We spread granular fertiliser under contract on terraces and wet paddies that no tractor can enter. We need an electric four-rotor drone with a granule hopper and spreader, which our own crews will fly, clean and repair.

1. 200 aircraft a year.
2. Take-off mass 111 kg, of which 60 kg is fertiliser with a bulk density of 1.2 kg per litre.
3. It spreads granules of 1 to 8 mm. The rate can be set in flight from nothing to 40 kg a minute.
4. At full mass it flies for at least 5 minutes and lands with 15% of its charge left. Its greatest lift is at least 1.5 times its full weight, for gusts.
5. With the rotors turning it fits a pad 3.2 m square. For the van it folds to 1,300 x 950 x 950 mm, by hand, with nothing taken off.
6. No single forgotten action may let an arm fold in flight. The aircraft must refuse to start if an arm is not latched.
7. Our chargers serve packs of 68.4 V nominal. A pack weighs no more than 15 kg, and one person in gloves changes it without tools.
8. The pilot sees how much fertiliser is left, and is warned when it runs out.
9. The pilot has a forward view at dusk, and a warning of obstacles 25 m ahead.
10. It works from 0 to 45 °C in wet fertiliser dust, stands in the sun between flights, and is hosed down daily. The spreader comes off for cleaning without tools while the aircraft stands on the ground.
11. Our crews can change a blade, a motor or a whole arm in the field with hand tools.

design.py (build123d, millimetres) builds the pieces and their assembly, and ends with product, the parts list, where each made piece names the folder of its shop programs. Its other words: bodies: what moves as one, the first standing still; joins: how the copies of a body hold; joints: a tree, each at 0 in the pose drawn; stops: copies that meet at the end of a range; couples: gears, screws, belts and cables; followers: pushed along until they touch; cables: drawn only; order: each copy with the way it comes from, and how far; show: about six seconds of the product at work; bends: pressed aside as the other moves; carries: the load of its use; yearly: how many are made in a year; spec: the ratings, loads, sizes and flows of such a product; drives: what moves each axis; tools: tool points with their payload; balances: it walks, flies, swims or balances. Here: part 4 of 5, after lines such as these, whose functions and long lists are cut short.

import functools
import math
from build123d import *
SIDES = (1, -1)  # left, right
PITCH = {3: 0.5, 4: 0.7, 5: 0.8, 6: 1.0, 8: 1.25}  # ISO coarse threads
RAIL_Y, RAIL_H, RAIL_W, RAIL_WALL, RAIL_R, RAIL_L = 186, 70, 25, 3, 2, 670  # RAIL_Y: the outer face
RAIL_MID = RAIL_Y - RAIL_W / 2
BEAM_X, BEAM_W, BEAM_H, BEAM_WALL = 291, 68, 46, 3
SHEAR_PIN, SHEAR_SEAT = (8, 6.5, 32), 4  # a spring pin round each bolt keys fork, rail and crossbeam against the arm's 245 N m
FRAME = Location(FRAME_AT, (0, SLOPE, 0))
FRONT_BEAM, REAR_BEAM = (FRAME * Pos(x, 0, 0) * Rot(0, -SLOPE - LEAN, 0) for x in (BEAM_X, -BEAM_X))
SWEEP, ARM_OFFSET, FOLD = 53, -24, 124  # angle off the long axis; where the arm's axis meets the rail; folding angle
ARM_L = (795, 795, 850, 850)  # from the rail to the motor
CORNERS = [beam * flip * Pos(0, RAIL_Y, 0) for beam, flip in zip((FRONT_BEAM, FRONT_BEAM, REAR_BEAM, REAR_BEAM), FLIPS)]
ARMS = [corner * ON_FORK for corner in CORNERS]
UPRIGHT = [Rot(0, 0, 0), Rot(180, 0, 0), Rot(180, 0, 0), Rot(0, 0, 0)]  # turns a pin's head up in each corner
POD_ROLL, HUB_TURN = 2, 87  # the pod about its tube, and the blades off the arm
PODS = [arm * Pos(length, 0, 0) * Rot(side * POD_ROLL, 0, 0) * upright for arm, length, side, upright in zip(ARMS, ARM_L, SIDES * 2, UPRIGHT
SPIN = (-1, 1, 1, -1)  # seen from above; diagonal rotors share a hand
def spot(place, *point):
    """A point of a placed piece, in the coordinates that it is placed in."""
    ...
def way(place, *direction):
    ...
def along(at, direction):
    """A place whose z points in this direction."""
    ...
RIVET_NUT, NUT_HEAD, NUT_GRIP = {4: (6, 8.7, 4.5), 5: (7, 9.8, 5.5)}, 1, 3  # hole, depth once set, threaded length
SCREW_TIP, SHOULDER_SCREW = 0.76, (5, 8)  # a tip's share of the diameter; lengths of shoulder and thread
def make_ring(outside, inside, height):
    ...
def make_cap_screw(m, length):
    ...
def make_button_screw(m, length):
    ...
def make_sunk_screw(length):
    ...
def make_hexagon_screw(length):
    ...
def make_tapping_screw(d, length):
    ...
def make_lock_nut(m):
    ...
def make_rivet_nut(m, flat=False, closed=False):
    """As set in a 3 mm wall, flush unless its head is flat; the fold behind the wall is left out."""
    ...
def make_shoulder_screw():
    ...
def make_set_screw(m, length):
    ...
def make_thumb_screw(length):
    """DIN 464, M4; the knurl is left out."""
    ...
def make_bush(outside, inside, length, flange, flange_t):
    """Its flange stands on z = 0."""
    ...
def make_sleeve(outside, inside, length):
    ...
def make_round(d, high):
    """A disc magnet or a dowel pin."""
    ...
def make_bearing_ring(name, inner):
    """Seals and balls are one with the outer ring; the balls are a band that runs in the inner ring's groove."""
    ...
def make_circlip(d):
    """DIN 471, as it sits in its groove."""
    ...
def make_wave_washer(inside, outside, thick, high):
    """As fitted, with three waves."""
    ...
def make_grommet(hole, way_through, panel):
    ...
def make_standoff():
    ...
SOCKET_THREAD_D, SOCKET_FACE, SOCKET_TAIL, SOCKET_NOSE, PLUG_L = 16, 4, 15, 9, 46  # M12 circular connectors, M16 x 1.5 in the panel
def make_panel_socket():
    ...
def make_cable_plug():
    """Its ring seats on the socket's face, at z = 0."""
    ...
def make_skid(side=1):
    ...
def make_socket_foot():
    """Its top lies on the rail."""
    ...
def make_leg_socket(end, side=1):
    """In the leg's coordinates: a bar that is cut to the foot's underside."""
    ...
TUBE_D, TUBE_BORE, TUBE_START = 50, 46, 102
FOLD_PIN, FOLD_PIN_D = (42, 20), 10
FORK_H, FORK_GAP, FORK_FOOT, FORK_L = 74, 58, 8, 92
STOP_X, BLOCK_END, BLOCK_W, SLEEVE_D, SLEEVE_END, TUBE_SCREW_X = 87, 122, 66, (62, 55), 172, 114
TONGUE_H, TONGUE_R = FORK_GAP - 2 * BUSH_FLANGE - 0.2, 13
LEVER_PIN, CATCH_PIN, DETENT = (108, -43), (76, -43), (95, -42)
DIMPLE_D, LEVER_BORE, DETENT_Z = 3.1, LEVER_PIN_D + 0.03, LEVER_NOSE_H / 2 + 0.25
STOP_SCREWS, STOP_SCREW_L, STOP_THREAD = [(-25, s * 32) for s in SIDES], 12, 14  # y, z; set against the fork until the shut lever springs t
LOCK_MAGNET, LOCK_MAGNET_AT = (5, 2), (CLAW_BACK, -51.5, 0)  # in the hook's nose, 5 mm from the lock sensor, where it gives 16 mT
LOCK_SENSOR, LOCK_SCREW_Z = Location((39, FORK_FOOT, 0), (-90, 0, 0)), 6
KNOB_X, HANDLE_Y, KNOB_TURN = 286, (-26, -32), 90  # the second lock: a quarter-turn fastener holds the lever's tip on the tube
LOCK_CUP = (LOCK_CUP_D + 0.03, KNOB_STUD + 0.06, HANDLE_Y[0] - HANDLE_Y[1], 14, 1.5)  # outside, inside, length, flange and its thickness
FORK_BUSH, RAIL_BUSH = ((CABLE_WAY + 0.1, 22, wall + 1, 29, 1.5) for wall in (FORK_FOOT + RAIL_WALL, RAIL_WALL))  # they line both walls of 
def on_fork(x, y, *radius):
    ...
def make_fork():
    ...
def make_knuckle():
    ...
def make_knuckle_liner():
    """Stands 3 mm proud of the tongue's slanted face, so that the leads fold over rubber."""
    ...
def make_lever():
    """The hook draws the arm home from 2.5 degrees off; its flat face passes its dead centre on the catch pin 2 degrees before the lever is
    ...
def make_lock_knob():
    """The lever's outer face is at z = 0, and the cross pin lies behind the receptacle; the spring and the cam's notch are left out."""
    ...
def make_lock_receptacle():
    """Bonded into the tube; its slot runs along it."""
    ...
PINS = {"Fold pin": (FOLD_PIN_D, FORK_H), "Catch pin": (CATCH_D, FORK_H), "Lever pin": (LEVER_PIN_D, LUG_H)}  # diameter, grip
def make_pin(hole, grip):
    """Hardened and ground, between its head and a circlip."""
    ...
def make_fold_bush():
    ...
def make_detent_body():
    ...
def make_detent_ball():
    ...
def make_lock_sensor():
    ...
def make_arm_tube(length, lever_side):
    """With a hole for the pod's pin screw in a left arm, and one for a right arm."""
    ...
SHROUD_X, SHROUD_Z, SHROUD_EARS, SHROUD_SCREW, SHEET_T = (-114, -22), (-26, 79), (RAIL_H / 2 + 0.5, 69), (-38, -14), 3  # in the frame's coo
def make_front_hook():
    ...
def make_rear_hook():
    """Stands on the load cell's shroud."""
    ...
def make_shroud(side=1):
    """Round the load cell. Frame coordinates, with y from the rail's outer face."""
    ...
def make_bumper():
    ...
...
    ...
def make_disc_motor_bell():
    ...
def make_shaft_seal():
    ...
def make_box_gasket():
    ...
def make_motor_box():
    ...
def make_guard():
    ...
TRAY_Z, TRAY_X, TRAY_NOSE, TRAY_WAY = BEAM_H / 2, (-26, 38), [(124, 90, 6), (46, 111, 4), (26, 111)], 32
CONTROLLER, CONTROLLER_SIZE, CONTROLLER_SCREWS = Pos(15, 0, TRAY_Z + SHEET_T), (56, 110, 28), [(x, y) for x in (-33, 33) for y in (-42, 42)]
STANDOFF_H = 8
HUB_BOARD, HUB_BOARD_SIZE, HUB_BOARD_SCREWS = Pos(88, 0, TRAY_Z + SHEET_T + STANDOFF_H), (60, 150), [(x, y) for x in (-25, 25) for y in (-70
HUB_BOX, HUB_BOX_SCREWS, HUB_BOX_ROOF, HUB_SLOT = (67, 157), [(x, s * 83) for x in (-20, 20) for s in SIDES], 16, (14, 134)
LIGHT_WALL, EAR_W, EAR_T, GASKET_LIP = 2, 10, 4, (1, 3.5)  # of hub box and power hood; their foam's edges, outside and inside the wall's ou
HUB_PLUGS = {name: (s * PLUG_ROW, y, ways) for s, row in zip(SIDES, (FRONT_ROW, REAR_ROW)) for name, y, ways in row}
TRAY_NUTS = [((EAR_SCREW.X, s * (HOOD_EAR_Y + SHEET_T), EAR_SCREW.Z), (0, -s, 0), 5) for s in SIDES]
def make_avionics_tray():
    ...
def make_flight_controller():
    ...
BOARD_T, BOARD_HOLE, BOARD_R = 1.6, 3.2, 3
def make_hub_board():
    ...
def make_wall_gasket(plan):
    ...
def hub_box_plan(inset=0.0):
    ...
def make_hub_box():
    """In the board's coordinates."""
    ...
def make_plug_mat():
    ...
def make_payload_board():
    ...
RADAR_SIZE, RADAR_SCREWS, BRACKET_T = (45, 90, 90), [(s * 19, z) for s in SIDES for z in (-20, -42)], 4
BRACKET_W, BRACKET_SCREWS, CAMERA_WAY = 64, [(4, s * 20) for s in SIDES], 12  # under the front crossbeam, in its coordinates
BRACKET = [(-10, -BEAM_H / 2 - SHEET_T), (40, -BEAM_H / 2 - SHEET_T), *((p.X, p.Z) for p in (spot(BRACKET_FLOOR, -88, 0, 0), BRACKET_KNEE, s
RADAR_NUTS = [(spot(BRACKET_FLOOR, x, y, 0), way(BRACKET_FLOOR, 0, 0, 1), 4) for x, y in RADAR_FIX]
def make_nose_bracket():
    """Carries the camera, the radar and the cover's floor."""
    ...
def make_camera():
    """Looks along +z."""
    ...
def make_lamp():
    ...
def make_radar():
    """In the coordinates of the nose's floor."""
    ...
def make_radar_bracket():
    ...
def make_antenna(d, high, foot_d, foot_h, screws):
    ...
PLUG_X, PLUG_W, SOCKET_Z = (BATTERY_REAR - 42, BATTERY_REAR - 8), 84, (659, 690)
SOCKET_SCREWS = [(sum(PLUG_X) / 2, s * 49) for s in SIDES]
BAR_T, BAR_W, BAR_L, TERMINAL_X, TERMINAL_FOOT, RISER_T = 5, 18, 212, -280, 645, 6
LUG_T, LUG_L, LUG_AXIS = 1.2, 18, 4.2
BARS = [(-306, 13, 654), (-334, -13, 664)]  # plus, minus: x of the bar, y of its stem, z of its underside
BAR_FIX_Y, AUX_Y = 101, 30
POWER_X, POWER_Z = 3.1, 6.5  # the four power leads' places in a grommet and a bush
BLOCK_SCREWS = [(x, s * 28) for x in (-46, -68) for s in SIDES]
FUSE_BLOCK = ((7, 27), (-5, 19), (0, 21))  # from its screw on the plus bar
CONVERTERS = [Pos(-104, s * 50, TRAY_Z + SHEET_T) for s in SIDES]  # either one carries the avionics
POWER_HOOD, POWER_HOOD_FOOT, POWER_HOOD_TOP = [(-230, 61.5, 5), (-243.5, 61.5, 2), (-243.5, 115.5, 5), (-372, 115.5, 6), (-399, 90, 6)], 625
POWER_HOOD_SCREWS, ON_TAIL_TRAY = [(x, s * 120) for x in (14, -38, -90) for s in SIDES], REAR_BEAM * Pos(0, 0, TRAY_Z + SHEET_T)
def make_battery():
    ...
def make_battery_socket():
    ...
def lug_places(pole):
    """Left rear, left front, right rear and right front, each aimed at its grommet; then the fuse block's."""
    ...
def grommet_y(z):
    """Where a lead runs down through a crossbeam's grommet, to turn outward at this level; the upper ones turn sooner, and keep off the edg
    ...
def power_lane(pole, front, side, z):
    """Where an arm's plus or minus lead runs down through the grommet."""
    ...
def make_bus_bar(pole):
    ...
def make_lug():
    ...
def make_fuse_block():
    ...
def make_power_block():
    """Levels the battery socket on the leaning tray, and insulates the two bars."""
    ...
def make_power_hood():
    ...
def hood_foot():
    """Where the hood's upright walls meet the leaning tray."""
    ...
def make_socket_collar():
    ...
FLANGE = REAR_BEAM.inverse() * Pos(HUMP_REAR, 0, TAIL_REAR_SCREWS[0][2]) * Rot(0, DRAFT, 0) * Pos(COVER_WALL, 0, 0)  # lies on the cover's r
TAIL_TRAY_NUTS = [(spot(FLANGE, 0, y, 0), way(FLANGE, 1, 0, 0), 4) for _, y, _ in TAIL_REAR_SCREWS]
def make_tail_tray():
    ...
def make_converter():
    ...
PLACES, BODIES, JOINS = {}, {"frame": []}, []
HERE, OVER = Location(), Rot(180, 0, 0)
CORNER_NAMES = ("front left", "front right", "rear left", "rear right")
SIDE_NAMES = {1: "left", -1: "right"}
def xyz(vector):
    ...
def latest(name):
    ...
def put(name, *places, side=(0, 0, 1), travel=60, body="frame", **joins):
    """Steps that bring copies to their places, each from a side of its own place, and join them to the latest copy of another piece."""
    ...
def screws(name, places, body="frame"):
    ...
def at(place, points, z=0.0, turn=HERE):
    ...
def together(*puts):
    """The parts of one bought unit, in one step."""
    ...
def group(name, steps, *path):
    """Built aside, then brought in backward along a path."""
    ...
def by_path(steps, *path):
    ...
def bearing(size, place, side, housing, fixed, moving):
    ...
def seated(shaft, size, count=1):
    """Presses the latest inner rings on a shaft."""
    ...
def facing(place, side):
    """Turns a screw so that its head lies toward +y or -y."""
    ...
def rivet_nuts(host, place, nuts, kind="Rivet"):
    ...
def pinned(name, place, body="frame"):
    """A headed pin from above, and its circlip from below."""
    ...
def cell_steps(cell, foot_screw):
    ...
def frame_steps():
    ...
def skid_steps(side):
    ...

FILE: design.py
def power_steps():
    top = TRAY_Z + SHEET_T
    steps = put("Tail tray", REAR_BEAM) + rivet_nuts("Tail tray", REAR_BEAM, TAIL_TRAY_NUTS) + put("Power block", HERE) + screws("Tapping screw 4.2x13", at(REAR_BEAM, BLOCK_SCREWS, TRAY_Z, OVER))
    for converter in CONVERTERS:
        steps += put("Converter", REAR_BEAM * converter) + screws("Button screw M3x8", at(REAR_BEAM * converter, CONVERTER_SCREWS, CONVERTER_EAR))
    steps += put("Battery socket", HERE) + screws("Tapping screw 4.2x16", at(HERE, SOCKET_SCREWS, SOCKET_Z[0] + 5))
    for pole, (name, (x, y, z)) in enumerate(zip(("Plus bar", "Minus bar"), BARS)):
        steps += put(name, HERE) + screws("Tapping screw 4.2x16", at(HERE, [(x, s * BAR_FIX_Y) for s in SIDES], z + BAR_T)) + screws("Button screw M6x12", [Pos(TERMINAL_X, y, z + BAR_T)])
        *arms, branch = lug_places(pole)
        steps += put("Cable lug", *arms) + put(("Fuse block", "Cable lug")[pole], branch) + screws("Button screw M5x8", [lug * Pos(0, 0, LUG_T) for lug in lug_places(pole)])
    steps = group("power tray", steps, way(REAR_BEAM, 0, 0, 100)) + screws("Button screw M5x14", at(REAR_BEAM, TRAY_SCREWS, top))
    steps += put("Hood gasket", ON_TAIL_TRAY, travel=80, glue="Tail tray") + put("Power hood", HERE, travel=80) + screws("Button screw M3x10", at(ON_TAIL_TRAY, POWER_HOOD_SCREWS, EAR_T + 1))
    return steps + put("Socket collar", Pos(0, 0, POWER_HOOD_TOP), glue="Power hood")


def avionics_steps():
    board = FRONT_BEAM * HUB_BOARD
    steps = group("avionics tray", put("Avionics tray", FRONT_BEAM) + rivet_nuts("Avionics tray", FRONT_BEAM, TRAY_NUTS), way(FRONT_BEAM, 0, 0, 60))
    steps += screws("Button screw M5x14", at(FRONT_BEAM, TRAY_SCREWS, TRAY_Z + SHEET_T))
    steps += put("Cell bracket", FRONT_BEAM) + screws("Button screw M5x16", [FRONT_BEAM * along((-BEAM_W / 2 - CELL_BRACKET_WEB, y, z), (-1, 0, 0)) for y, z in CELL_BRACKET_SCREWS])
    steps += cell_steps(CELLS[2], "Button screw M5x14")
    steps += put("Flight controller", FRONT_BEAM * CONTROLLER) + screws("Button screw M3x8", at(FRONT_BEAM * CONTROLLER, CONTROLLER_SCREWS, 3))
    steps += put("Standoff", *at(board, HUB_BOARD_SCREWS, -STANDOFF_H), travel=10) + put("Hub board", board)
    steps += screws("Button screw M3x6", at(board, HUB_BOARD_SCREWS, BOARD_T)) + put("Hub gasket", board * Pos(0, 0, -STANDOFF_H), glue="Avionics tray")
    box = put("Hub box", board) + put("Plug mat", board * Pos(0, 0, HUB_BOX_ROOF - GASKET_T), side=(0, 0, -1), glue="Hub box")
    return steps + group("hub box", box, way(board, 0, 0, 60)) + screws("Button screw M3x10", at(board, HUB_BOX_SCREWS, EAR_T + 1 - STANDOFF_H))


def motor_steps(k):
    pod, arm, rotor = PODS[k], f"{CORNER_NAMES[k]} arm", f"{CORNER_NAMES[k]} rotor"
    steps = put("Motor base", pod, body=arm) + put("Stator", pod, body=arm, glue="Motor base")
    lower, upper = (pod * Pos(0, 0, z) for z in MOTOR_BEARINGS_Z)
    steps += bearing("6202", lower, -1, "Motor base", arm, rotor) + bearing("6003", upper, 1, "Motor base", arm, rotor) + put("Bearing spring", pod * Pos(0, 0, UPPER_FACE), body=rotor)
    bell = put("Motor bell", hub_place(k), body=rotor) + put("Magnet ring", pod, side=(0, 0, -1), body=rotor, glue="Motor bell") + put("Motor shaft", pod, side=(0, 0, -1), body=rotor, press="Motor bell")
    cap = hub_place(k) * Pos(0, 0, BELL_Z[1])
    bell += put("Bell cap", cap, body=rotor) + screws("Button screw M3x6", at(cap, BELL_CAP_SCREWS, BELL_CAP[2]), rotor)
    steps += group(f"{CORNER_NAMES[k]} bell", bell, way(pod, 0, 0, 60)) + seated("Motor shaft", "6202")
    return steps + put(f"Circlip {JOURNAL_D}", pod * Pos(0, 0, MOTOR_BEARINGS_Z[0] - 1.05), side=(0, 0, -1), travel=10, body=rotor)


def arm_steps(k):
    name, arm, pod, upright = CORNER_NAMES[k], ARMS[k], PODS[k], UPRIGHT[k]
    body, tube, floor = f"{name} arm", ("Front tube", "Rear tube")[k // 2], pod * Pos(0, 0, POD_Z[0] - FLOOR_T)
    drive = put("Pod", pod, body=body) + put("Lead grommet", pod * Pos(*PHASE_WAY, POD_Z[1]), travel=10, body=body)
    drive += group(f"{name} motor", motor_steps(k), way(pod, 0, 0, 40)) + screws("Cap screw M5x14", at(pod, MOTOR_SCREWS, POD_DECK, OVER), body)
    controller = put("Pod floor", floor, body=body) + put("Motor controller", floor * Pos(0, 0, FLOOR_T), body=body) + screws("Button screw M3x8", at(floor, ESC_SCREWS, 0, OVER), body)
    drive += put("Pod cover", pod * ON_POD_END, body=body) + screws("Button screw M3x6", at(pod * ON_POD_END, POD_COVER_SCREWS, POD_COVER[2]), body)
    drive += put("Pod lens", pod * ON_POD_END * Pos(0, 0, POD_COVER[2]), travel=10, body=body, glue="Pod cover")
    steps = put("Knuckle", arm, body=body) + put("Knuckle liner", arm, side=(-1, 0, 0), body=body, glue="Knuckle")
    steps += put("Fold bush", *(arm * Pos(*FOLD_PIN, 0) * turn * Pos(0, 0, TONGUE_H / 2) for turn in (HERE, OVER)), travel=20, body=body, press="Knuckle")
    steps += put("Set screw M5x12", *(arm * along((STOP_X + STOP_SCREW_L, y, z), (1, 0, 0)) for y, z in STOP_SCREWS), side=(0, 0, -1), travel=STOP_SCREW_L + 1, body=body)
    steps += put(tube, arm * Pos(TUBE_START, 0, 0) * (HERE if k < 2 else OVER), side=(1, 0, 0), travel=80, body=body, glue="Knuckle")
    steps += screws("Button screw M5x14", [arm * Pos(TUBE_SCREW_X, 0, 0) * turn * Pos(0, 0, FORK_H / 2) for turn in (HERE, OVER)], body)
    steps += put("Lock receptacle", facing(arm * Pos(KNOB_X, -TUBE_D / 2, 0), -1), travel=12, body=body, glue=tube)
    steps += put("Lever", arm, side=(0, -1, 0), body=f"{name} lever") + pinned("Lever pin", arm * Pos(*LEVER_PIN, 0) * upright, body)
    knob = facing(arm * Pos(KNOB_X, HANDLE_Y[1], 0), -1)
    (fastener,) = together(put("Lock cup", knob, travel=20, body=f"{name} lever", press="Lever"), put("Lock knob", knob, body=f"{name} knob"))
    steps.append({**fastener, "turn": {"at": xyz(knob.position), "axis": fastener["from"], "angle": KNOB_TURN}})
    steps += put("Lock magnet", arm * along(LOCK_MAGNET_AT, (1, 0, 0)), side=(0, 0, -1), travel=10, body=f"{name} lever", glue="Lever")
    detent, how = arm * Pos(*DETENT, DETENT_Z) * OVER, dict(side=(0, 0, -1), travel=20)
    steps += together(put("Detent body", detent, body=body, **how), put("Detent ball", detent, body=f"{name} detent", **how))
    steps += group(f"{name} drive", drive, way(pod, 80, 0, 0)) + put("Clamp cap", pod, body=body, clamp=tube) + screws("Cap screw M5x35", at(pod, CLAMP_SCREWS, CLAMP_SEAT, OVER), body)
    steps += screws("Button screw M5x12", at(pod, [(POD_PIN_X, 0)], CLAMP_Z[0], OVER), body) + screws("Button screw M3x6", [pod * flank for flanks in ON_FLANKS for flank in flanks], body)
    steps += group(f"{name} controller", controller, way(pod, 0, 0, -60)) + screws("Button screw M3x8", at(floor, FLOOR_SCREWS, 0, OVER), body)
    JOINS.append([latest("Pod"), latest(tube), "clamp"])
    return group(body, steps, way(arm, 120, 0, 0)) + pinned("Fold pin", arm * Pos(*FOLD_PIN, 0) * upright) + pinned("Catch pin", arm * Pos(*CATCH_PIN, 0) * upright)


def hub_place(k):
    return PODS[k] * Rot(0, 0, HUB_TURN)


def propeller_steps(k):
    name, hub = CORNER_NAMES[k], hub_place(k)
    body, top = f"{name} rotor", PLATE_Z[1]
    steps, pivots = put("Blade hub", hub, body=body), [hub * Rot(0, 0, turn) * Pos(PIVOT_X, 0, 0) for turn in (0, 180)]
    for n, pivot in enumerate(pivots, 1):
        steps += put("Pivot sleeve", pivot * Pos(0, 0, JAW_Z[1] - PIVOT_PILOT), body=body) + put("Wave washer", pivot * Pos(0, 0, JAW_Z[1]), body=body) + put("Wear washer", pivot * Pos(0, 0, JAW_Z[1] + WAVE_H), body=body)
        eye, blade = pivot * Pos(0, 0, BLADE_Z), f"{name} blade {n}"
        moulded = put("Blade root", eye, body=blade) + put(BLADE_NAMES[SPIN[k]], eye, side=(1, 0, 0), travel=100, body=blade, overmould="Blade root")
        steps += group(blade, moulded + put("Pivot bush", eye * Pos(0, 0, -ROOT_T / 2), travel=15, body=blade, press="Blade root"), way(eye, 0, 0, 40))
        steps += put("Wear washer", pivot * Pos(0, 0, PLATE_Z[0] - WEAR_T), body=body)
    steps += put("Hub plate", hub * Pos(0, 0, PLATE_Z[0]), body=body) + screws("Button screw M6x30", [pivot * Pos(0, 0, top) for pivot in pivots], body)
    steps += put("Lock nut M6", *(pivot * Pos(0, 0, JAW_Z[0]) * OVER for pivot in pivots), travel=15, body=body)
    steps = group(f"{name} propeller", steps, way(hub, 0, 0, 40)) + screws("Button screw M6x40", [hub * Pos(0, 0, top)], body)
    return steps + screws("Button screw M5x40", at(hub, [(s * HUB_SCREW_X, 0) for s in SIDES], top), body)


def hopper_steps():
    steps = put("Hopper", HERE) + put("Neck nut", *NECK_NUTS, travel=16, crimp="Hopper")
    for place in STRIPS:  # in through the mouth
        steps += by_path(put("Backing strip", place), way(place, 0, 0, 40), (OUTLET_X - place.position.X, -place.position.Y, 0), (0, 0, 260))
    for k, (name, seat) in enumerate(zip(("Left saddle", "Right saddle", "Front saddle"), SEATS)):
        steps += put(name, seat, side=(0, 0, -1), travel=20) + screws("Button screw M5x16", at(seat, saddle_screws(k), -SADDLE_END_T, OVER))
    steps = group("hopper", steps, way(FRAME, 0, 0, SADDLE_T), (0, 0, 96), (-18, 0, 0), (0, 0, 560))
    steps += screws(f"Thumb screw M4x{THUMB_L}", [facing(seat * Pos(THUMB_X, s * SADDLE_NOSE, THUMB_Z), s) for seat, s in zip(SEATS, SIDES)])
    steps += put("Empty sensor", EMPTY_SENSOR, travel=15) + put("Panel nut", EMPTY_SENSOR * Pos(0, 0, -HOPPER_WALL) * OVER, travel=15)
    steps += put("Rim nut", *at(HERE, RIM_SCREWS, HOPPER_TOP), travel=12, crimp="Hopper")
    rim = put("Rim", HERE) + put("Rim gasket", Pos(0, 0, RIM_Z - FOAM_T), side=(0, 0, -1), glue="Rim") + put("Lid gasket", Pos(0, 0, RIM_TOP), glue="Rim")
    steps += group("rim", rim, (0, 0, 60)) + screws("Button screw M5x14", at(HERE, RIM_SCREWS, RIM_TOP))
    steps += group("lid", put("Lid", HERE, body="lid") + put("Magnet", *at(HERE, MAGNETS, RIM_TOP), side=(0, 0, -1), body="lid", glue="Lid"), (0, 0, 60))
    for s in SIDES:
        ear = facing(Pos(LID_PIN[0], s * RIM_EAR_Y, LID_PIN[1]), s)
        steps += put("Lid pivot", ear * OVER * Pos(0, 0, RIM_T + SHOULDER_SCREW[0]), travel=16) + by_path(put("Lock nut M4", ear), (0, s * 6.2, 0), (-30, 0, 0))
    return steps


def spreader_steps():
    level = lambda z: SPREADER * Pos(0, 0, z)
    below, servo, (lower, upper) = dict(side=(0, 0, -1)), SPREADER * SERVO, AGITATOR_BEARINGS_Z
    steps = put("Spreader case", SPREADER) + bearing("6800", level(lower), -1, "Spreader case", "frame", "agitator") + put("Agitator spacer", level(upper - AGITATOR_SPACER[2]), body="agitator")
    steps += bearing("6800", level(upper), 1, "Spreader case", "frame", "agitator") + put("Agitator shaft", SPREADER, travel=80, body="agitator", **below) + seated("Agitator shaft", "6800", 2)
    steps += put("Circlip 10", level(upper + 5.05), travel=20, body="agitator") + put("Shaft seal", level(SEAL_Z_SPREADER), press="Spreader case")
    steps += together(put("Agitator motor", SPREADER, **below), put("Agitator output", SPREADER, body="agitator", **below)) + screws("Tapping screw 4.2x13", at(SPREADER, GEARBOX_LUGS, GEARBOX_LUG_Z[0], OVER))
    steps += put("Servo seal", level(CASE_Z[1] - DECK_T - SERVO_SEAL[2]) * Pos(SERVO.position.X, SERVO.position.Y), **below)
    steps += together(put("Servo case", servo, **below), put("Servo output", servo * Rot(0, 0, GATE_PINION_TURN), body="gate servo", **below)) + screws("Tapping screw 2.9x9.5", at(servo, SERVO_SCREWS, 0, OVER))
    floor = put("Case floor", SPREADER) + together(put("Disc motor", SPREADER, **below), put("Disc motor bell", SPREADER, body="disc", **below))
    floor += screws("Button screw M4x8", at(SPREADER, DISC_MOTOR_SCREWS, FLOOR_Z[1])) + put("Case gasket", level(FLOOR_Z[1]))
    steps += group("case floor", floor, (0, 0, -60)) + screws("Tapping screw 4.2x13", at(SPREADER, FLOOR_SCREWS_SPREADER, FLOOR_Z[0], OVER))
    steps += put("Gate", level(GATE_Z), body="gate") + put("Gate pinion", servo * Rot(0, 0, GATE_PINION_TURN), body="gate servo")
    steps += screws("Button screw M3x6", [servo * Pos(0, 0, GATE_PINION_Z[2])], "gate servo")
    steps += put("Gate wiper", level(WIPER_Z - WIPER[2]))  # lies on the gate; the collar's rebate closes over it
    steps += put("Collar", SPREADER) + screws("Tapping screw 4.2x16", at(SPREADER, COLLAR_FIX, OUTLET_Z)) + put("Key pin", SPREADER * ON_KEY, travel=15, press="Collar", **below) + put("Neck seal", level(NECK_SEAL_Z))
    steps += put("Agitator", level(AGITATOR_Z), body="agitator") + put("Large washer", level(AGITATOR_Z + AGITATOR_T), body="agitator")
    steps += screws("Button screw M5x8", [level(AGITATOR_Z + AGITATOR_T + LARGE_WASHER[2])], "agitator")
    for name, place, holes, grip in (("Payload board", PAYLOAD_BOARD, PAYLOAD_BOARD_SCREWS, BOARD_T), ("Converter", PAYLOAD_CONVERTER, CONVERTER_SCREWS, CONVERTER_EAR)):
        steps += put(name, SPREADER * place) + screws("Tapping screw 2.9x9.5", at(SPREADER * place, holes, grip))
    box, sockets = put("Motor box", SPREADER), dict(zip(CONNECTORS, (SPREADER * socket for socket in BOX_SOCKETS)))
    for name, socket in sockets.items():
        box += put(f"{name} socket", socket) + put("Socket nut", socket * Pos(0, 0, -BOX_WALL) * OVER, travel=20)
    steps += put("Box gasket", level(CASE_Z[1])) + group("motor box", box, (0, 0, 80)) + put("Tapping screw 4.2x13", *at(SPREADER, BOX_SCREWS, BOX_Z + BOX_FOOT), travel=90)
    steps += put("Guard", SPREADER, travel=90, **below) + screws("Tapping screw 4.2x13", at(SPREADER, GUARD_SCREWS, GUARD_TOP - GUARD_T, OVER))
    steps += put("Disc", SPREADER, body="disc", **below) + screws("Button screw M4x8", at(SPREADER, DISC_SCREWS, DISC_Z[0], OVER), "disc")
    steps = group("spreader", steps, (0, 0, -SPREADER_DROP), (-700, 0, 0))
    for nut in NECK_NUTS:
        stem = nut * Pos(0, 0, NUT_HEAD)
        steps += put("Neck stem", stem, travel=25) + screws("Thumb screw M4x8", [stem * Pos(0, 0, NECK_STEM[1])])
    return steps + [step for name, socket in sockets.items() for step in put(f"{name} plug", socket * Pos(0, 0, SOCKET_FACE), travel=15)]

def cover_steps():
    lamps = [put("Lamp", CAMERA * Pos(s * LAMP_Y, 0, -1)) for s in SIDES]
    bracket = put("Nose bracket", FRONT_BEAM) + rivet_nuts("Nose bracket", FRONT_BEAM, RADAR_NUTS) + together(put("Camera", CAMERA), *lamps)
    bracket += screws("Button screw M4x8", at(CAMERA, [(s * CAMERA_SCREW, 0) for s in SIDES], -CAMERA_DEPTH - SHEET_T, OVER))
    steps = group("camera", bracket, way(FRONT_BEAM, 0, 0, -60)) + screws("Button screw M5x14", at(FRONT_BEAM, BRACKET_SCREWS, BRACKET[0][1], OVER))
    nose = put("Nose cover", HERE) + put("Nose antenna", Pos(*MAST)) + put("Button screw M3x8", *at(Pos(*MAST), MAST_SCREWS, -ANTENNA_SEAT, OVER), travel=250)
    steps += group("nose", nose, NOSE_PULL * 260) + screws("Hood screw M5x14", [facing(Pos(HOOD_SCREW[0], s * (HOOD_SEAT_Y + 0.03), HOOD_SCREW[1]), s) for s in SIDES])
    steps += put("Small grommet", NOSE_FLOOR * Pos(*RADAR_LEAD, COVER_WALL) * OVER, travel=10)
    radar = put("Radar", NOSE_FLOOR) + put("Radar bracket", NOSE_FLOOR, side=(-1, 0, 0)) + screws("Button screw M4x12", [NOSE_FLOOR * Pos(-RADAR_SIZE[0] - BRACKET_T, y, z) * Rot(0, -90, 0) for y, z in RADAR_SCREWS])
    steps += group("radar", radar, way(NOSE_FLOOR, 0, 0, -40)) + screws("Button screw M4x16", at(NOSE_FLOOR, RADAR_FIX, -BRACKET_T, OVER))
    tail = put("Tail cover", HERE)
    for aerial in AERIALS:
        tail += put("Tail antenna", Pos(*aerial)) + screws("Button screw M3x8", at(Pos(*aerial), AERIAL_SCREWS, -ANTENNA_SEAT, OVER))
    steps += group("tail", tail, (0, 0, 130)) + screws("Button screw M4x12", [REAR_BEAM * FLANGE * Pos(-COVER_WALL, y, 0) * Rot(0, -90, 0) for _, y, _ in TAIL_REAR_SCREWS])
    return steps + screws("Button screw M5x14", [facing(Pos(TAIL_SIDE_SCREW[0], s * (COVER_Y + 0.03), TAIL_SIDE_SCREW[2]), s) for s in SIDES])


def battery_steps():
    return put("Battery", Pos(BATTERY_AT, 0, 0), travel=BATTERY_LIFT, body="battery") + together(put("Latch body", LATCH, travel=30), put("Latch pin", LATCH, body="battery latch"))


BLADE_NAMES = {1: "Anticlockwise blade", -1: "Clockwise blade"}
CONNECTORS = {"Supply": "M12 power connector, K-coded, 5 ways, 630 V 16 A, IP67", "Sensor": "M12 connector, A-coded, 4 ways, IP67"}
LATCH, BATTERY_LIFT = facing(Pos(BATTERY_AT, LATCH_FACE, LATCH_Z), 1), 360
ORDER = frame_steps() + skid_steps(1) + skid_steps(-1) + power_steps() + avionics_steps() + [step for k in range(4) for step in arm_steps(k)]
ORDER += hopper_steps() + spreader_steps() + cover_steps() + battery_steps() + [step for k in range(4) for step in propeller_steps(k)]


def copies(name, piece):
    return [place * piece for place in PLACES[name]]


PAYLOAD_PLUGS = {"supply": (-5.5, -19.5), "bus": (5, -19.5), "motor": (-16, -8), "disc": (16.5, -9), "servo": (5.5, 19.5), "empty": (-5.5, 19.5)}
PLUG_H, SEALED_PLUG_H, BEND = BOARD_T + 6, BOARD_T + 17, 3.15  # bend radius in diameters
RAIL_LANE, PHASE_LANES = [(110, -4.5), (10, -4), (-38, 0), (-106, -1), (-150, 10), (-190, 8)], [(-2.6, 1), (0, -3.4), (2.6, 1)]
# Each lead has a lane of its own through the corners: x in the bushes, y from the rail's middle outward, and z
FRONT_LANES = {"plus": (2.5, 1.5, POWER_Z), "minus": (2.5, 1.5, -POWER_Z), "front arm": (8, 0, -1.3), "front lock": (7, 0, 3), "rear arm": (0.3, 4.3, -1.3), "rear lock": (3.6, 6.7, 2.1),
               "data": (-4, -0.5, 0), "feed": (0, -4.5, -6.5), "cell": (0, -4, 7.5), "aerial": (-4, -6.5, 5)}
REAR_LANES = {"plus": (-POWER_X, 4, POWER_Z), "minus": (-POWER_X, 4, -POWER_Z), "rear arm": (3, 4.3, -1.3), "rear lock": (-1, 6.7, 2.1), "data": (0.8, -0.5, 0), "feed": (-3.8, -5.3, 0)}
LINER_Z = 5.6  # of the power leads in the knuckle, with the signal lead between them
SLACK = [(170, 12)] + [(220 + 50 * k, 14 * SIDES[k % 2]) for k in range(1, 8)]  # the leads lie in waves in the tube, and give the fold 50 mm
RED, DARK = "red rubber", "black rubber"


def cable(d, finish, *runs):
    """Runs (body, corners) of straight lengths that meet in round bends."""
    corners = [(body, Vector(point)) for body, points in runs for point in points]
    legs = [(b - a).normalized() for (_, a), (_, b) in zip(corners, corners[1:])]
    through = [(*corners[0], legs[0])]
    for (body, point), before, after in zip(corners[1:], legs, legs[1:]):
        reach = BEND * d * math.tan(math.radians(before.get_angle(after)) / 2)
        through += [(body, point - before * reach, before), (body, point + after * reach, after)] if reach > 1 else [(body, point, (before + after).normalized())]
    return {"d": d, "finish": finish, "through": [[body, xyz(point), xyz(heading)] for body, point, heading in [*through, (*corners[-1], legs[-1])]]}


def via(place, *points):
    return [spot(place, *point) for point in points]


def corner(k, *points):
    """Points in a corner's coordinates, with z up."""
    return via(CORNERS[k], *((x, y, z * way(UPRIGHT[k], 0, 0, 1).Z) for x, y, z in points))


def round_corner(k, lead):
    """From a corner's cable way into the rail."""
    x, y, z = (FRONT_LANES, REAR_LANES)[k // 2][lead]
    return corner(k, (x, y - RAIL_W / 2, z), (-42, y - RAIL_W / 2, z))


def along_rail(side, lead, end=-RAIL_L):
    """Rearward, between the rivet nuts."""
    _, y, z = FRONT_LANES[lead]
    return via(FRAME, *((i, side * (RAIL_MID + y), z + j) for i, j in RAIL_LANE if i > end))


def through_grommet(k, lead, high):
    """Down into a crossbeam, where the leads lie as they do in the corner's bush."""
    x, _, z = (FRONT_LANES, REAR_LANES)[k // 2][lead]
    return via((FRONT_BEAM, REAR_BEAM)[k // 2], *((BEAM_WAYS[0][0] + SIDES[k // 2] * x, SIDES[k % 2] * grommet_y(z), level) for level in (high, z))) + corner(k, (x, -60, z))


def from_hub(plug, side, lead):
    high = 76 + FRONT_LANES[lead][2]
    return to_hub(plug, high)[::-1] + through_grommet(side < 0, lead, high)


def to_hub(plug, high):
    i, j, foot = spot(HUB_BOARD, *HUB_PLUGS[plug][:2], SEALED_PLUG_H)
    return via(FRONT_BEAM, (i, j, high), (i, j, foot))


def rearward(side, lead, end=-RAIL_L):
    """A lead's way from the front corner down the rail; to its end, and round the rear corner, unless it leaves the rail before."""
    return round_corner(side < 0, lead) + along_rail(side, lead, end) + (round_corner(2 + (side < 0), lead)[::-1] if end == -RAIL_L else [])


def arm_cables(k):
    name, side, front, pod = CORNER_NAMES[k], SIDES[k % 2], k < 2, PODS[k]
    body, socket_z, lanes, cables = f"{name} arm", POD_Z[0] + 20, (FRONT_LANES, REAR_LANES)[k // 2], []

    def out_the_arm(lead, x, z, socket_y):
        bend = on_fork(46, 0)[1] - 5
        z = LINER_Z * round(z / POWER_Z)
        tube = via(ARMS[k], *((i, j, z * way(UPRIGHT[k], 0, 0, 1).Z) for i, j in [(130, 0), *SLACK]))
        return ("frame", lead), (body, corner(k, (x, bend + x * math.tan(math.radians(SWEEP)), z)) + tube + via(pod, (-200, 0, z), (-70, socket_y, socket_z), (ESC_X[0] - 4, socket_y, socket_z)))

    for pole, (lane, finish) in enumerate((("plus", RED), ("minus", DARK))):
        lug, z = lug_places(pole)[2 * (side < 0) + front], POWER_Z * SIDES[pole]
        start, low, x = spot(lug, LUG_L - 8, 0, LUG_AXIS), power_lane(pole, front, side, z), lanes[lane][0] if front else POWER_X
        rise = way(REAR_BEAM, 0, 0, 1)
        lead = [start, low + rise * ((start.Z - low.Z) / rise.Z + (2 if front else -2)), low]
        lead += corner(k + 2, (-POWER_X, -60, z)) + rearward(side, lane)[::-1] if front else corner(k, (x, -60, z), (x, FORK_FOOT, z))
        cables.append(cable(6, finish, *out_the_arm(lead, x, z, 11 * SIDES[pole])))
    signal, lock = (f"{name.split()[0]} {kind}" for kind in ("arm", "lock"))
    to_fork = lambda plug, lead: from_hub(plug, side, lead) + ([] if front else rearward(side, lead))
    cables.append(cable(4, DARK, *out_the_arm(to_fork(f"{name} arm", signal), *lanes[signal][::2], 0)))
    x, _, z = lanes[lock]
    cables.append(cable(2.5, DARK, ("frame", to_fork(f"{name} lock", lock) + corner(k, (x, FORK_FOOT + 7, z), (LOCK_SENSOR.position.X - 6, FORK_FOOT + 7, z)))))
    for x, (i, j) in zip((-8, 0, 8), PHASE_LANES):  # over the controller, with the slack to let it down out of the pod
        lane, low, high = (i, PHASE_WAY[1] + j), POD_Z[0] + 14, POD_CEILING - 6
        cables.append(cable(5, DARK, (body, via(pod, (x, ESC_W / 2 + 2, low), (x, ESC_W / 2 + 18, low), (x, ESC_W / 2 + 18, high), (*lane, high), (*lane, STATOR_Z[0] - 4)))))
    return cables


def frame_cables():
    controller, fuses, top, runs = FRONT_BEAM * CONTROLLER, lug_places(0)[-1], CONVERTER_SIZE[2], []
    (back, _), (flank, _), _ = FUSE_BLOCK
    link = spot(lug_places(1)[-1], LUG_L - 8, 0, LUG_AXIS)
    runs.append((4, DARK, [link, Vector(spot(fuses, back, 0, 0).X, link.Y, link.Z)]))
    for (side, name), feed, converter, x in zip(SIDE_NAMES.items(), ("feed A", "feed B"), CONVERTERS, (11, 16)):
        converter = REAR_BEAM * converter
        runs.append((4, DARK, via(fuses, (x, flank, 17), (x, flank - 4 - x, 17), (-50, flank - 4 - x, 17)) + via(converter, (-8, -14 * side, top + 27), (-8, -14 * side, top))))
        out_of_rail = rearward(side, "feed") + through_grommet(2 + (side < 0), "feed", 62)[::-1]
        runs.append((4, DARK, from_hub(feed, side, "feed") + out_of_rail + [(-345, side * 88, 679)] + via(converter, (0, 14 * side, top + 30), (0, 14 * side, top))))
        _, y, z = FRONT_LANES["cell"]
        rail = via(FRAME, (CELL_LEAD_X, side * (RAIL_MID + y), z), *((x, side * RAIL_MID, z) for x, z in ((CELL_LEAD_X, RAIL_H / 2 - 8), (CELL_LEAD_X, STEP - 9), (CELL_X - 34, STEP - 9), (CELL_X - 34, STEP - 26), (CELL_X - 10, STEP - 26))))
        runs.append((2.5, DARK, from_hub(f"{name} cell", side, "cell") + rearward(side, "cell", -100) + rail))
    data = rearward(1, "data") + through_grommet(2, "data", 60)[::-1]
    runs.append((3.5, DARK, from_hub("battery", 1, "data") + data + [(data[-1].X, PLUG_W / 2, data[-1].Z)]))
    for (x, y, z), jack, side in zip(AERIALS, (-16, 0), SIDES):  # both go down through the right grommet
        (i, j, k), across = FRONT_LANES["aerial"], side > 0
        lane = (BEAM_WAYS[0][0] + i - 4 * across, -BEAM_WAYS[0][1] - k * (not across))
        start = via(controller, (jack, -CONTROLLER_SIZE[1] / 2 - 4, 12), (jack, lane[1], 12)) + via(FRONT_BEAM, (*lane, TRAY_Z + 3), (*lane, k)) + corner(side < 0, (i, -60, k))
        rise = via(FRAME, (AERIAL_LEAD_X, side * (RAIL_MID + j), k + 9), *((AERIAL_LEAD_X, side * RAIL_MID, level) for level in (RAIL_H / 2 - 6, 58)))
        runs.append((2.5, DARK, start + rearward(side, "aerial", AERIAL_LEAD_X) + rise + [(x + 30, side * 165, 672), (x, y, 672), (x, y, z - 9)]))
    runs.append((2.5, DARK, via(controller, (16, -CONTROLLER_SIZE[1] / 2 - 4, 12), (16, -69, 12), (16, -69, 70)) + [(MAST[0], 0, 616), (*MAST[:2], MAST[2] - 9)]))
    for plug, x, high in (("controller", 17, 86), ("throttle", 0, 92)):
        runs.append((5, DARK, via(controller, (x, 38, CONTROLLER_SIZE[2] - 3), (x, 38, high - TRAY_Z - SHEET_T)) + to_hub(plug, high)))
    runs.append((2.5, DARK, via(CELLS[2], (0, -10, -12), (0, -22, -12)) + via(FRONT_BEAM, (-19.5, 0, 64)) + to_hub("front cell", 64)))
    runs.append((4, DARK, via(CAMERA, (0, 0, -CAMERA_DEPTH), (0, 0, -CAMERA_DEPTH - 14)) + via(FRONT_BEAM, (136, -11, 66)) + to_hub("camera", 66)))
    runs.append((4, DARK, via(NOSE_FLOOR, (-RADAR_SIZE[0] - 4, 0, -31), (*RADAR_LEAD, -31), (*RADAR_LEAD, 22)) + via(FRONT_BEAM, (134, -28, 0), (134, -28, 66)) + to_hub("radar", 66)))
    supply, exit_y = SPREADER * BOX_SOCKETS[0] * Pos(0, 0, SOCKET_FACE + PLUG_L), -BATTERY_W / 2 - 6.5
    pair = via(fuses, (22, flank, 17), (22, flank - 55, 17)) + through_grommet(3, "data", 60) + round_corner(3, "data") + along_rail(-1, "data")[:-3:-1]
    bus = from_hub("payload", -1, "data") + rearward(-1, "data", -100)
    for d, lead, x in ((5, pair, -0.7), (3.5, bus, 3.6)):  # behind the hopper, with slack for the weighing
        way_out = via(FRAME, (PAYLOAD_LEAD_X + x, -RAIL_MID - FRONT_LANES["data"][1], PAYLOAD_LEAD_Z), (PAYLOAD_LEAD_X + x, exit_y, PAYLOAD_LEAD_Z))
        drop = [(way_out[1].X, exit_y, 535), *((TRUNK_REAR - RIB_OUT - 20 + x, j, k) for j, k in ((exit_y, 510), (-70, 480), (-30, 370)))]
        runs.append((d, DARK, lead + way_out + drop + via(supply, (x, 0, 50), (x, 0, 0))))
    runs.append((3.5, DARK, via(EMPTY_SENSOR, (0, 0, 30), (0, 0, 56), (50, 0, 56)) + via(SPREADER * BOX_SOCKETS[1], (0, 0, 85), (0, 0, SOCKET_FACE + PLUG_L))))
    return [cable(d, finish, ("frame", points)) for d, finish, points in runs]


def spreader_cables():
    plug = lambda name, high: via(PAYLOAD_BOARD, (*PAYLOAD_PLUGS[name], high), (*PAYLOAD_PLUGS[name], PLUG_H))
    tail = lambda k, x, y, low: via(BOX_SOCKETS[k], (x, y, -SOCKET_TAIL), (x, y, low - BOX_TOP))
    deck = lambda name, x, y, *heights: [(DECK_WAYS[name][0] + x, DECK_WAYS[name][1] + y, z) for z in heights]
    board, top, spigot = PAYLOAD_BOARD.position.Z, CONVERTER_SIZE[2], -DISC_SPIGOT[0] / 2
    runs = [(3, tail(0, -3, -2, PAYLOAD_CONVERTER.position.Z + top)), (3, via(PAYLOAD_CONVERTER, (-8, 14, top), (-8, 14, 29)) + plug("supply", 29)), (2.5, tail(0, 0, 4, board + 27) + plug("bus", 27)),
            (4, tail(0, -2, -3, 162) + deck("disc", 0, -2, 162, 86) + [(-40, 0, 86), (spigot, 0, 86)]), (2.5, plug("disc", 26)[::-1] + [(-164, 18, board + 26)] + deck("disc", 0, 2.5, board + 26, 86) + [(-40, 4, 86), (spigot, 4, 86)]),
            (3.5, [(-95, 0, 108.5), (-112, 0, 108.5)] + deck("agitator", 0, 0, 104, board + 22) + plug("motor", 22)),
            (3.2, via(SERVO, (-30.3, 0, -20)) + deck("servo", 0, 0, 95, board + 24) + plug("servo", 24)), (2.5, tail(1, 0, 0, board + 26) + plug("empty", 26))]
    return [cable(d, DARK, ("frame", via(SPREADER, *points))) for d, points in runs]


if __name__ == "__main__":
    assembly = Compound(children=[
        *copies("Crossbeam", make_crossbeam()),  # Crossbeam
        *copies("Rail left", make_rail(1)),  # Rail left
        *copies("Rail right", make_rail(-1)),  # Rail right
        *copies("Front insert", make_rail_insert(1)),  # Front insert
        *copies("Rear insert", make_rail_insert(-1)),  # Rear insert
        *copies("Divider", make_divider()),  # Divider
        *copies("Fork", make_fork()),  # Fork
        *copies("Shear pin", make_sleeve(*SHEAR_PIN)),  # Shear pin
        *copies("Fork bush", make_bush(*FORK_BUSH)),  # Fork bush
        *copies("Rail bush", make_bush(*RAIL_BUSH)),  # Rail bush
        *copies("Knuckle", make_knuckle()),  # Knuckle
        *copies("Lever", make_lever()),  # Lever
        *copies("Lock knob", make_lock_knob()),  # Lock knob
        *copies("Lock cup", make_bush(*LOCK_CUP)),  # Lock cup
        *copies("Lock receptacle", make_lock_receptacle()),  # Lock receptacle
        *copies("Knuckle liner", make_knuckle_liner()),  # Knuckle liner
        *copies("Fold pin", make_pin(*PINS["Fold pin"])),  # Fold pin
        *copies("Fold bush", make_fold_bush()),  # Fold bush
        *copies("Lever pin", make_pin(*PINS["Lever pin"])),  # Lever pin
        *copies("Catch pin", make_pin(*PINS["Catch pin"])),  # Catch pin
        *copies("Detent body", make_detent_body()),  # Detent body
        *copies("Detent ball", make_detent_ball()),  # Detent ball
        *copies("Lock sensor", make_lock_sensor()),  # Lock sensor
        *copies("Lock magnet", make_round(*LOCK_MAGNET)),  # Lock magnet
        *copies("Front tube", make_arm_tube(ARM_L[0] + TUBE_END - TUBE_START, -1)),  # Front tube
        *copies("Rear tube", make_arm_tube(ARM_L[2] + TUBE_END - TUBE_START, 1)),  # Rear tube
        *copies("Front hook", make_front_hook()),  # Front hook
        *copies("Rear hook", make_rear_hook()),  # Rear hook
        *copies("Shroud left", make_shroud(1)),  # Shroud left
        *copies("Shroud right", make_shroud(-1)),  # Shroud right
        *copies("Bumper", make_bumper()),  # Bumper
        *copies("Skid left", make_skid(1)),  # Skid left
        *copies("Skid right", make_skid(-1)),  # Skid right
        *copies("Front socket left", make_leg_socket(0, 1)),  # Front socket left
        *copies("Front socket right", make_leg_socket(0, -1)),  # Front socket right
        *copies("Rear socket left", make_leg_socket(1, 1)),  # Rear socket left
        *copies("Rear socket right", make_leg_socket(1, -1)),  # Rear socket right
        *copies("Socket foot", make_socket_foot()),  # Socket foot
        *copies("Pod", make_pod()),  # Pod
        *copies("Clamp cap", make_clamp_cap()),  # Clamp cap
        *copies("Pod floor", make_pod_floor()),  # Pod floor
        *copies("Pod cover", make_pod_cover()),  # Pod cover
        *copies("Pod lens", make_pod_lens()),  # Pod lens
        *copies("Motor controller", make_motor_controller()),  # Motor controller
        *copies("Motor base", make_motor_base()),  # Motor base
        *copies("Stator", make_stator()),  # Stator
        *copies("Magnet ring", make_magnet_ring()),  # Magnet ring
        *copies("Motor bell", make_motor_bell()),  # Motor bell
        *copies("Bell cap", make_bell_cap()),  # Bell cap
        *copies("Bearing spring", make_wave_washer(*BEARING_SPRING)),  # Bearing spring
        *copies("Motor shaft", make_motor_shaft()),  # Motor shaft
        *copies("Blade hub", make_blade_hub()),  # Blade hub
        *copies("Hub plate", make_hub_plate()),  # Hub plate
        *copies("Pivot sleeve", make_sleeve(*PIVOT_SLEEVE)),  # Pivot sleeve
        *copies("Pivot bush", make_ring(*PIVOT_BUSH)),  # Pivot bush
        *copies("Wave washer", make_wave_washer(*BLADE_SPRING)),  # Wave washer
        *copies("Wear washer", make_ring(*WEAR_WASHER)),  # Wear washer
        *copies("Blade root", make_blade_root()),  # Blade root
        *copies("Anticlockwise blade", make_blade(1)),  # Anticlockwise blade
        *copies("Clockwise blade", make_blade(-1)),  # Clockwise blade
        *copies("Hopper", make_hopper()),  # Hopper
        *copies("Rim", make_rim()),  # Rim
        *copies("Lid", make_lid()),  # Lid
        *copies("Lid gasket", make_mouth_gasket(GASKET_T)),  # Lid gasket
        *copies("Rim gasket", make_mouth_gasket(FOAM_T)),  # Rim gasket
        *copies("Lid pivot", make_shoulder_screw()),  # Lid pivot
        *copies("Magnet", make_round(*MAGNET)),  # Magnet
        *copies("Left saddle", make_saddle(1)),  # Left saddle
        *copies("Right saddle", make_saddle(-1)),  # Right saddle
        *copies("Front saddle", make_front_saddle()),  # Front saddle
        *copies("Backing strip", make_backing_strip()),  # Backing strip
        *copies("Cell stud", make_cell_stud()),  # Cell stud
        *copies("Load cell", make_load_cell()),  # Load cell
        *copies("Cell bracket", make_cell_bracket()),  # Cell bracket
        *copies("Spacer", make_ring(10, 5.3, CELL_SPACER)),  # Spacer
        *copies("Empty sensor", make_empty_sensor()),  # Empty sensor
        *copies("Panel nut", make_panel_nut(12, 17)),  # Panel nut
        *copies("Spreader case", make_spreader_case()),  # Spreader case
        *copies("Case floor", make_case_floor()),  # Case floor
        *copies("Case gasket", make_case_gasket()),  # Case gasket
        *copies("Box gasket", make_box_gasket()),  # Box gasket
        *copies("Neck seal", make_ring(*NECK_SEAL)),  # Neck seal
        *copies("Servo seal", make_ring(*SERVO_SEAL)),  # Servo seal
        *copies("Collar", make_collar()),  # Collar
        *copies("Gate wiper", make_ring(*WIPER)),  # Gate wiper
        *copies("Neck stem", make_neck_stem()),  # Neck stem
        *copies("Key pin", make_round(*KEY_PIN)),  # Key pin
        *copies("Gate", make_gate()),  # Gate
        *copies("Gate pinion", make_gate_pinion()),  # Gate pinion
        *copies("Servo case", make_servo_case()),  # Servo case
        *copies("Servo output", make_servo_output()),  # Servo output
        *copies("Agitator shaft", make_agitator_shaft()),  # Agitator shaft
        *copies("Agitator spacer", make_sleeve(*AGITATOR_SPACER)),  # Agitator spacer
        *copies("Agitator motor", make_agitator_motor()),  # Agitator motor
        *copies("Agitator output", make_agitator_output()),  # Agitator output
        *copies("Agitator", make_agitator()),  # Agitator
        *copies("Disc", make_disc()),  # Disc
        *copies("Shaft seal", make_shaft_seal()),  # Shaft seal
        *copies("Disc motor", make_disc_motor()),  # Disc motor
        *copies("Disc motor bell", make_disc_motor_bell()),  # Disc motor bell
        *copies("Motor box", make_motor_box()),  # Motor box
        *copies("Payload board", make_payload_board()),  # Payload board
        *copies("Supply socket", make_panel_socket()),  # Supply socket
        *copies("Sensor socket", make_panel_socket()),  # Sensor socket
        *copies("Supply plug", make_cable_plug()),  # Supply plug
        *copies("Sensor plug", make_cable_plug()),  # Sensor plug
        *copies("Socket nut", make_panel_nut(SOCKET_THREAD_D, 19)),  # Socket nut
        *copies("Guard", make_guard()),  # Guard
        *copies("Nose cover", make_nose_cover()),  # Nose cover
        *copies("Tail cover", make_tail_cover()),  # Tail cover
        *copies("Avionics tray", make_avionics_tray()),  # Avionics tray
        *copies("Flight controller", make_flight_controller()),  # Flight controller
        *copies("Hub board", make_hub_board()),  # Hub board
        *copies("Hub box", make_hub_box()),  # Hub box
        *copies("Hub gasket", make_wall_gasket(hub_box_plan())),  # Hub gasket
        *copies("Plug mat", make_plug_mat()),  # Plug mat
        *copies("Standoff", make_standoff()),  # Standoff
        *copies("Nose bracket", make_nose_bracket()),  # Nose bracket
        *copies("Camera", make_camera()),  # Camera
        *copies("Lamp", make_lamp()),  # Lamp
        *copies("Radar", make_radar()),  # Radar
        *copies("Radar bracket", make_radar_bracket()),  # Radar bracket
        *copies("Nose antenna", make_antenna(66, 81, 72, 10, MAST_SCREWS)),  # Nose antenna
        *copies("Tail antenna", make_antenna(47, 49, 50, 6, AERIAL_SCREWS)),  # Tail antenna
        *copies("Battery", make_battery()),  # Battery
        *copies("Battery guide", make_battery_guide()),  # Battery guide
        *copies("Latch body", make_latch_body()),  # Latch body
        *copies("Latch pin", make_latch_pin()),  # Latch pin
        *copies("Battery socket", make_battery_socket()),  # Battery socket
        *copies("Tail tray", make_tail_tray()),  # Tail tray
        *copies("Power block", make_power_block()),  # Power block
        *copies("Plus bar", make_bus_bar(0)),  # Plus bar
        *copies("Minus bar", make_bus_bar(1)),  # Minus bar
        *copies("Cable lug", make_lug()),  # Cable lug
        *copies("Converter", make_converter()),  # Converter
        *copies("Fuse block", make_fuse_block()),  # Fuse block
        *copies("Power hood", make_power_hood()),  # Power hood
        *copies("Hood gasket", make_wall_gasket(hood_foot())),  # Hood gasket
        *copies("Socket collar", make_socket_collar()),  # Socket collar
        *copies("Grommet", make_grommet(*GROMMET, BEAM_WALL)),  # Grommet
        *copies("Small grommet", make_grommet(*SMALL_GROMMET, RAIL_WALL)),  # Small grommet
        *copies("Lead grommet", make_grommet(*LEAD_GROMMET, RAIL_WALL)),  # Lead grommet
        *copies("Bearing 6003 outer ring", make_bearing_ring("6003", inner=False)),  # Bearing 6003 outer ring
        *copies("Bearing 6003 inner ring", make_bearing_ring("6003", inner=True)),  # Bearing 6003 inner ring
        *copies("Bearing 6202 outer ring", make_bearing_ring("6202", inner=False)),  # Bearing 6202 outer ring
        *copies("Bearing 6202 inner ring", make_bearing_ring("6202", inner=True)),  # Bearing 6202 inner ring
        *copies("Bearing 6800 outer ring", make_bearing_ring("6800", inner=False)),  # Bearing 6800 outer ring
        *copies("Bearing 6800 inner ring", make_bearing_ring("6800", inner=True)),  # Bearing 6800 inner ring
        *copies("Circlip 8", make_circlip(8)),  # Circlip 8
        *copies("Circlip 10", make_circlip(10)),  # Circlip 10
        *copies("Circlip 15", make_circlip(15)),  # Circlip 15
        *copies("Lock nut M4", make_lock_nut(4)),  # Lock nut M4
        *copies("Lock nut M6", make_lock_nut(6)),  # Lock nut M6
        *copies("Rivet nut M4", make_rivet_nut(4)),  # Rivet nut M4
        *copies("Rivet nut M5", make_rivet_nut(5)),  # Rivet nut M5
        *copies("Rim nut", make_rivet_nut(5, flat=True)),  # Rim nut
        *copies("Neck nut", make_rivet_nut(4, flat=True, closed=True)),  # Neck nut

        *copies("Large washer", make_ring(*LARGE_WASHER)),  # Large washer
        *copies("Button screw M3x6", make_button_screw(3, 6)),  # Button screw M3x6
        *copies("Button screw M3x8", make_button_screw(3, 8)),  # Button screw M3x8
        *copies("Button screw M3x10", make_button_screw(3, 10)),  # Button screw M3x10
        *copies("Button screw M3x16", make_button_screw(3, 16)),  # Button screw M3x16
        *copies("Button screw M4x8", make_button_screw(4, 8)),  # Button screw M4x8
        *copies("Button screw M4x12", make_button_screw(4, 12)),  # Button screw M4x12
        *copies("Button screw M4x16", make_button_screw(4, 16)),  # Button screw M4x16
        *copies("Button screw M5x8", make_button_screw(5, 8)),  # Button screw M5x8
        *copies("Button screw M5x12", make_button_screw(5, 12)),  # Button screw M5x12
        *copies("Button screw M5x14", make_button_screw(5, 14)),  # Button screw M5x14
        *copies("Button screw M5x16", make_button_screw(5, 16)),  # Button screw M5x16
        *copies("Button screw M5x20", make_button_screw(5, 20)),  # Button screw M5x20
        *copies("Button screw M5x25", make_button_screw(5, 25)),  # Button screw M5x25
        *copies("Button screw M5x40", make_button_screw(5, 40)),  # Button screw M5x40
        *copies("Button screw M6x12", make_button_screw(6, 12)),  # Button screw M6x12
        *copies("Button screw M6x20", make_button_screw(6, 20)),  # Button screw M6x20
        *copies("Button screw M6x30", make_button_screw(6, 30)),  # Button screw M6x30
        *copies("Button screw M6x40", make_button_screw(6, 40)),  # Button screw M6x40
        *copies("Cap screw M5x14", make_cap_screw(5, 14)),  # Cap screw M5x14
        *copies("Cap screw M5x35", make_cap_screw(5, 35)),  # Cap screw M5x35
        *copies("Cap screw M6x50", make_cap_screw(6, 50)),  # Cap screw M6x50
        *copies("Sunk screw M6x20", make_sunk_screw(20)),  # Sunk screw M6x20
        *copies("Hexagon screw M6x20", make_hexagon_screw(20)),  # Hexagon screw M6x20
        *copies("Thumb screw M4x8", make_thumb_screw(8)),  # Thumb screw M4x8
        *copies("Thumb screw M4x20", make_thumb_screw(20)),  # Thumb screw M4x20
        *copies("Hood screw M5x14", make_button_screw(5, 14)),  # Hood screw M5x14
        *copies("Set screw M5x12", make_set_screw(5, STOP_SCREW_L)),  # Set screw M5x12
        *copies("Tapping screw 2.9x9.5", make_tapping_screw(2.9, 9.5)),  # Tapping screw 2.9x9.5
        *copies("Tapping screw 4.2x13", make_tapping_screw(4.2, 13)),  # Tapping screw 4.2x13
        *copies("Tapping screw 4.2x16", make_tapping_screw(4.2, 16)),  # Tapping screw 4.2x16
    ])


def made(name, material, finish, *threads, **more):
    return name, {"folder": name.lower().replace(" ", "_"), "material": material, "finish": finish, **({"threads": list(threads)} if threads else {}), **more}


def unit(name, sold_as, material, finish, grams, *threads, **more):
    return name, {"bought": sold_as, "material": material, "finish": finish, "grams": grams, **({"threads": list(threads)} if threads else {}), **more}


def thread(m, start, direction, length, male=False, pitch=None):
    return {"male": male, "d": m, "pitch": pitch or PITCH[m], "from": xyz(start), "to": xyz(Vector(start) + Vector(direction) * length)}


def taps(m, points, z, up, length):
    return [thread(m, (x, y, z), (0, 0, up), length) for x, y in points]


def screw_piece(name):
    kind, _, size = name.split()
    standard = {"Cap": "ISO4762", "Button": "ISO7380", "Hood": "ISO7380", "Sunk": "ISO10642", "Hexagon": "ISO4017", "Set": "ISO4026", "Tapping": "TAPPING"}[kind]
    return name, {"bought": f"{standard} {size}", **A4}


A6061, A7075, A5052, STAINLESS = "aluminium 6061-T6", "aluminium 7075-T6", "aluminium 5052-H32", "stainless steel 304"
BLACK, DARK_PLASTIC = "#161616 anodised", "black plastic"
A4 = {"material": "stainless steel 316 (A4-80)", "finish": "stainless steel"}  # all fasteners, against the fertiliser
MOTOR_KIT = "frameless outrunner motor 115 x 25, 24 slots, 28 poles, 60 rpm/V, 68 V 8 kW"
DETENT_UNIT, LATCH_UNIT = "ball plunger M6 x 14, slot, stainless, heavy spring, 19 to 28 N", "index plunger M12x1.5, pin 6, travel 6, with rest position, stainless"
SERVO_UNIT, MOTOR_UNIT = "hobby servo standard 65 g, digital, sealed, 5 V 2 A, 270 deg, 2 N m", "external-rotor brushless motor with current-limited drive, sealed IP67, 40 to 80 V 400 W, 1500 rpm, 2.3 N m, PWM in, tacho out"
GEAR_MOTOR_UNIT = "worm gear motor 24 V 30 W, 60 rpm, 2.5 N m, hollow output, square 8"
KNOB_UNIT = "captive quarter-turn fastener, 5 mm stud, star knob 25, spring cup 60 N with detent, stainless"
CAMERA_UNIT = "forward camera with two LED lamps, 12 V 10 W"
PIECES = dict([
    *(made(name, A6061, BLACK) for name in ("Crossbeam", "Rail left", "Rail right", "Pod", "Clamp cap", "Motor base", "Motor bell", "Left saddle", "Right saddle", "Front saddle", "Cell bracket")),
    *(made(f"{end} socket {side}", A6061, BLACK) for end in ("Front", "Rear") for side in SIDE_NAMES.values()),
    *(made(f"Skid {side}", A6061, "black paint") for side in SIDE_NAMES.values()),
    *(made(name, A7075, BLACK) for name in ("Fork", "Knuckle", "Lever", "Blade root", "Socket foot")),
    *(made(name, A5052, BLACK) for name in ("Divider", "Shroud left", "Shroud right", "Pod floor", "Pod cover", "Bell cap", "Case floor", "Avionics tray", "Tail tray", "Nose bracket")),
    made("Front insert", A6061, "aluminium"), made("Rear insert", A6061, "aluminium"), made("Blade hub", A7075, "aluminium"), made("Hub plate", A7075, BLACK),
    *(made(name, "stainless steel 420", "stainless steel") for name in (*PINS, "Motor shaft", "Agitator shaft")),
    *(made(name, "stainless steel 303", "stainless steel") for name in ("Pivot sleeve", "Agitator spacer", "Cell stud", "Gate pinion")),
    *(made(name, STAINLESS, "stainless steel") for name in ("Gate", "Agitator", "Backing strip")),
    *(made(name, "PA6-GF30", "#3a3a3a plastic") for name in BLADE_NAMES.values()),
    *(made(name, "acetal (POM)", DARK_PLASTIC) for name in ("Front hook", "Rear hook", "Battery guide", "Collar")),
    made("Power block", "PA6 V0", DARK_PLASTIC), made("Power hood", "PC-ABS V0", DARK_PLASTIC), made("Hub box", "PA12", DARK_PLASTIC),
    *(made(name, "PA6-GF30", DARK_PLASTIC) for name in ("Spreader case", "Disc")),
    *(made(name, "ASA", DARK_PLASTIC) for name in ("Lid", "Motor box", "Radar bracket")),
    *(made(name, "ASA", "#b4b4b4 plastic") for name in ("Nose cover", "Tail cover")),
    made("Rim", "stainless steel 430", "stainless steel"),
    *(made(name, "copper", "tin") for name in ("Plus bar", "Minus bar")),
    *(made(name, "FR4", "green") for name in ("Hub board", "Payload board")),
    made("Hopper", "HDPE", "white plastic"), made("Guard", "ABS", DARK_PLASTIC),
    made("Gate wiper", "felt", "grey"),  # soft polyester needle felt, 14 kPa at a tenth's squeeze
    *(made(name, "foam", "black rubber") for name in ("Lid gasket", "Rim gasket", "Case gasket", "Box gasket", "Neck seal", "Servo seal", "Hub gasket", "Plug mat", "Hood gasket", "Socket collar")),  # soft closed-cell EPDM, ASTM D1056 2A0, under 14 kPa
    unit("Front tube", "carbon fibre tube 50 x 46 x 641, 3K twill, cross-drilled", "carbon fibre", "#383838 plastic", 300),
    unit("Rear tube", "carbon fibre tube 50 x 46 x 696, 3K twill, cross-drilled", "carbon fibre", "#383838 plastic", 325),
    unit("Stator", MOTOR_KIT, "electrical steel and copper", "copper", 1000),
    unit("Magnet ring", MOTOR_KIT, "NdFeB in a steel yoke", "steel", 370),
    unit("Motor controller", "potted brushless speed controller, field-oriented, 18S 80 V 160 A, CAN and PWM, finned", "aluminium", BLACK, 315, *taps(3, ESC_SCREWS, 0, 1, 8)),
    unit("Fold bush", "flanged composite bush 10 x 12 x 12, flange 18", "mild steel strip with sintered bronze and PTFE lining", "tin-plated steel", 4.17),
    unit("Detent body", DETENT_UNIT, "stainless steel", "stainless steel", 2.36, thread(6, (0, 0, -14), (0, 0, 1), 14, True)),
    unit("Detent ball", DETENT_UNIT, "hardened stainless steel", "stainless steel", 0.175),
    unit("Lock sensor", "Hall switch 20 x 12 x 10 with a 17 mm nose, 10 mT, 12 V, open collector, potted", "PBT", DARK_PLASTIC, 8),
    unit("Wave washer", "wave spring washer 12 x 18 x 0.2, for 12 mm shaft, 1.8 high when free, 25 N at 0.8, stainless", "stainless spring steel 301", "stainless steel", 0.22, flexible=True),
    unit("Bearing spring", "wave spring washer 17 x 22 x 0.35, for 17 mm shaft, 1.5 high when free, 60 N at 1.0, stainless", "stainless spring steel 301", "stainless steel", 0.41, flexible=True),
    unit("Wear washer", "nylon washer 12.5 x 24 x 1", "PA6", "white plastic", 0.37),
    unit("Pivot bush", "wrapped composite bush 12 x 14 x 10", "mild steel strip with sintered bronze and PTFE lining", "tin-plated steel", 3),
    unit("Load cell", "compression and tension load cell, 200 kg, safe to 300 kg, M6, 5 V bridge", "aluminium", "aluminium", 50, *taps(6, [(0, 0)], 0, -1, 14)),
    unit("Spacer", "aluminium round spacer M5 x 8, plain, outside 10", "aluminium", "aluminium", 1.2),
    unit("Neck stem", "round standoff M4 x 70, male-female, outside 7, stainless A4", "stainless steel 316", "stainless steel", 21.5,
         thread(4, (0, 0, 0), (0, 0, -1), STEM_THREADS[0], True), *taps(4, [(0, 0)], NECK_STEM[1], -1, STEM_THREADS[1])),  # its thumb screw is locked in with threadlocker
    unit("Large washer", "large or penny washer ISO7093 M5, 15 x 1.2, stainless", "stainless steel 316", "stainless steel", 1.4),
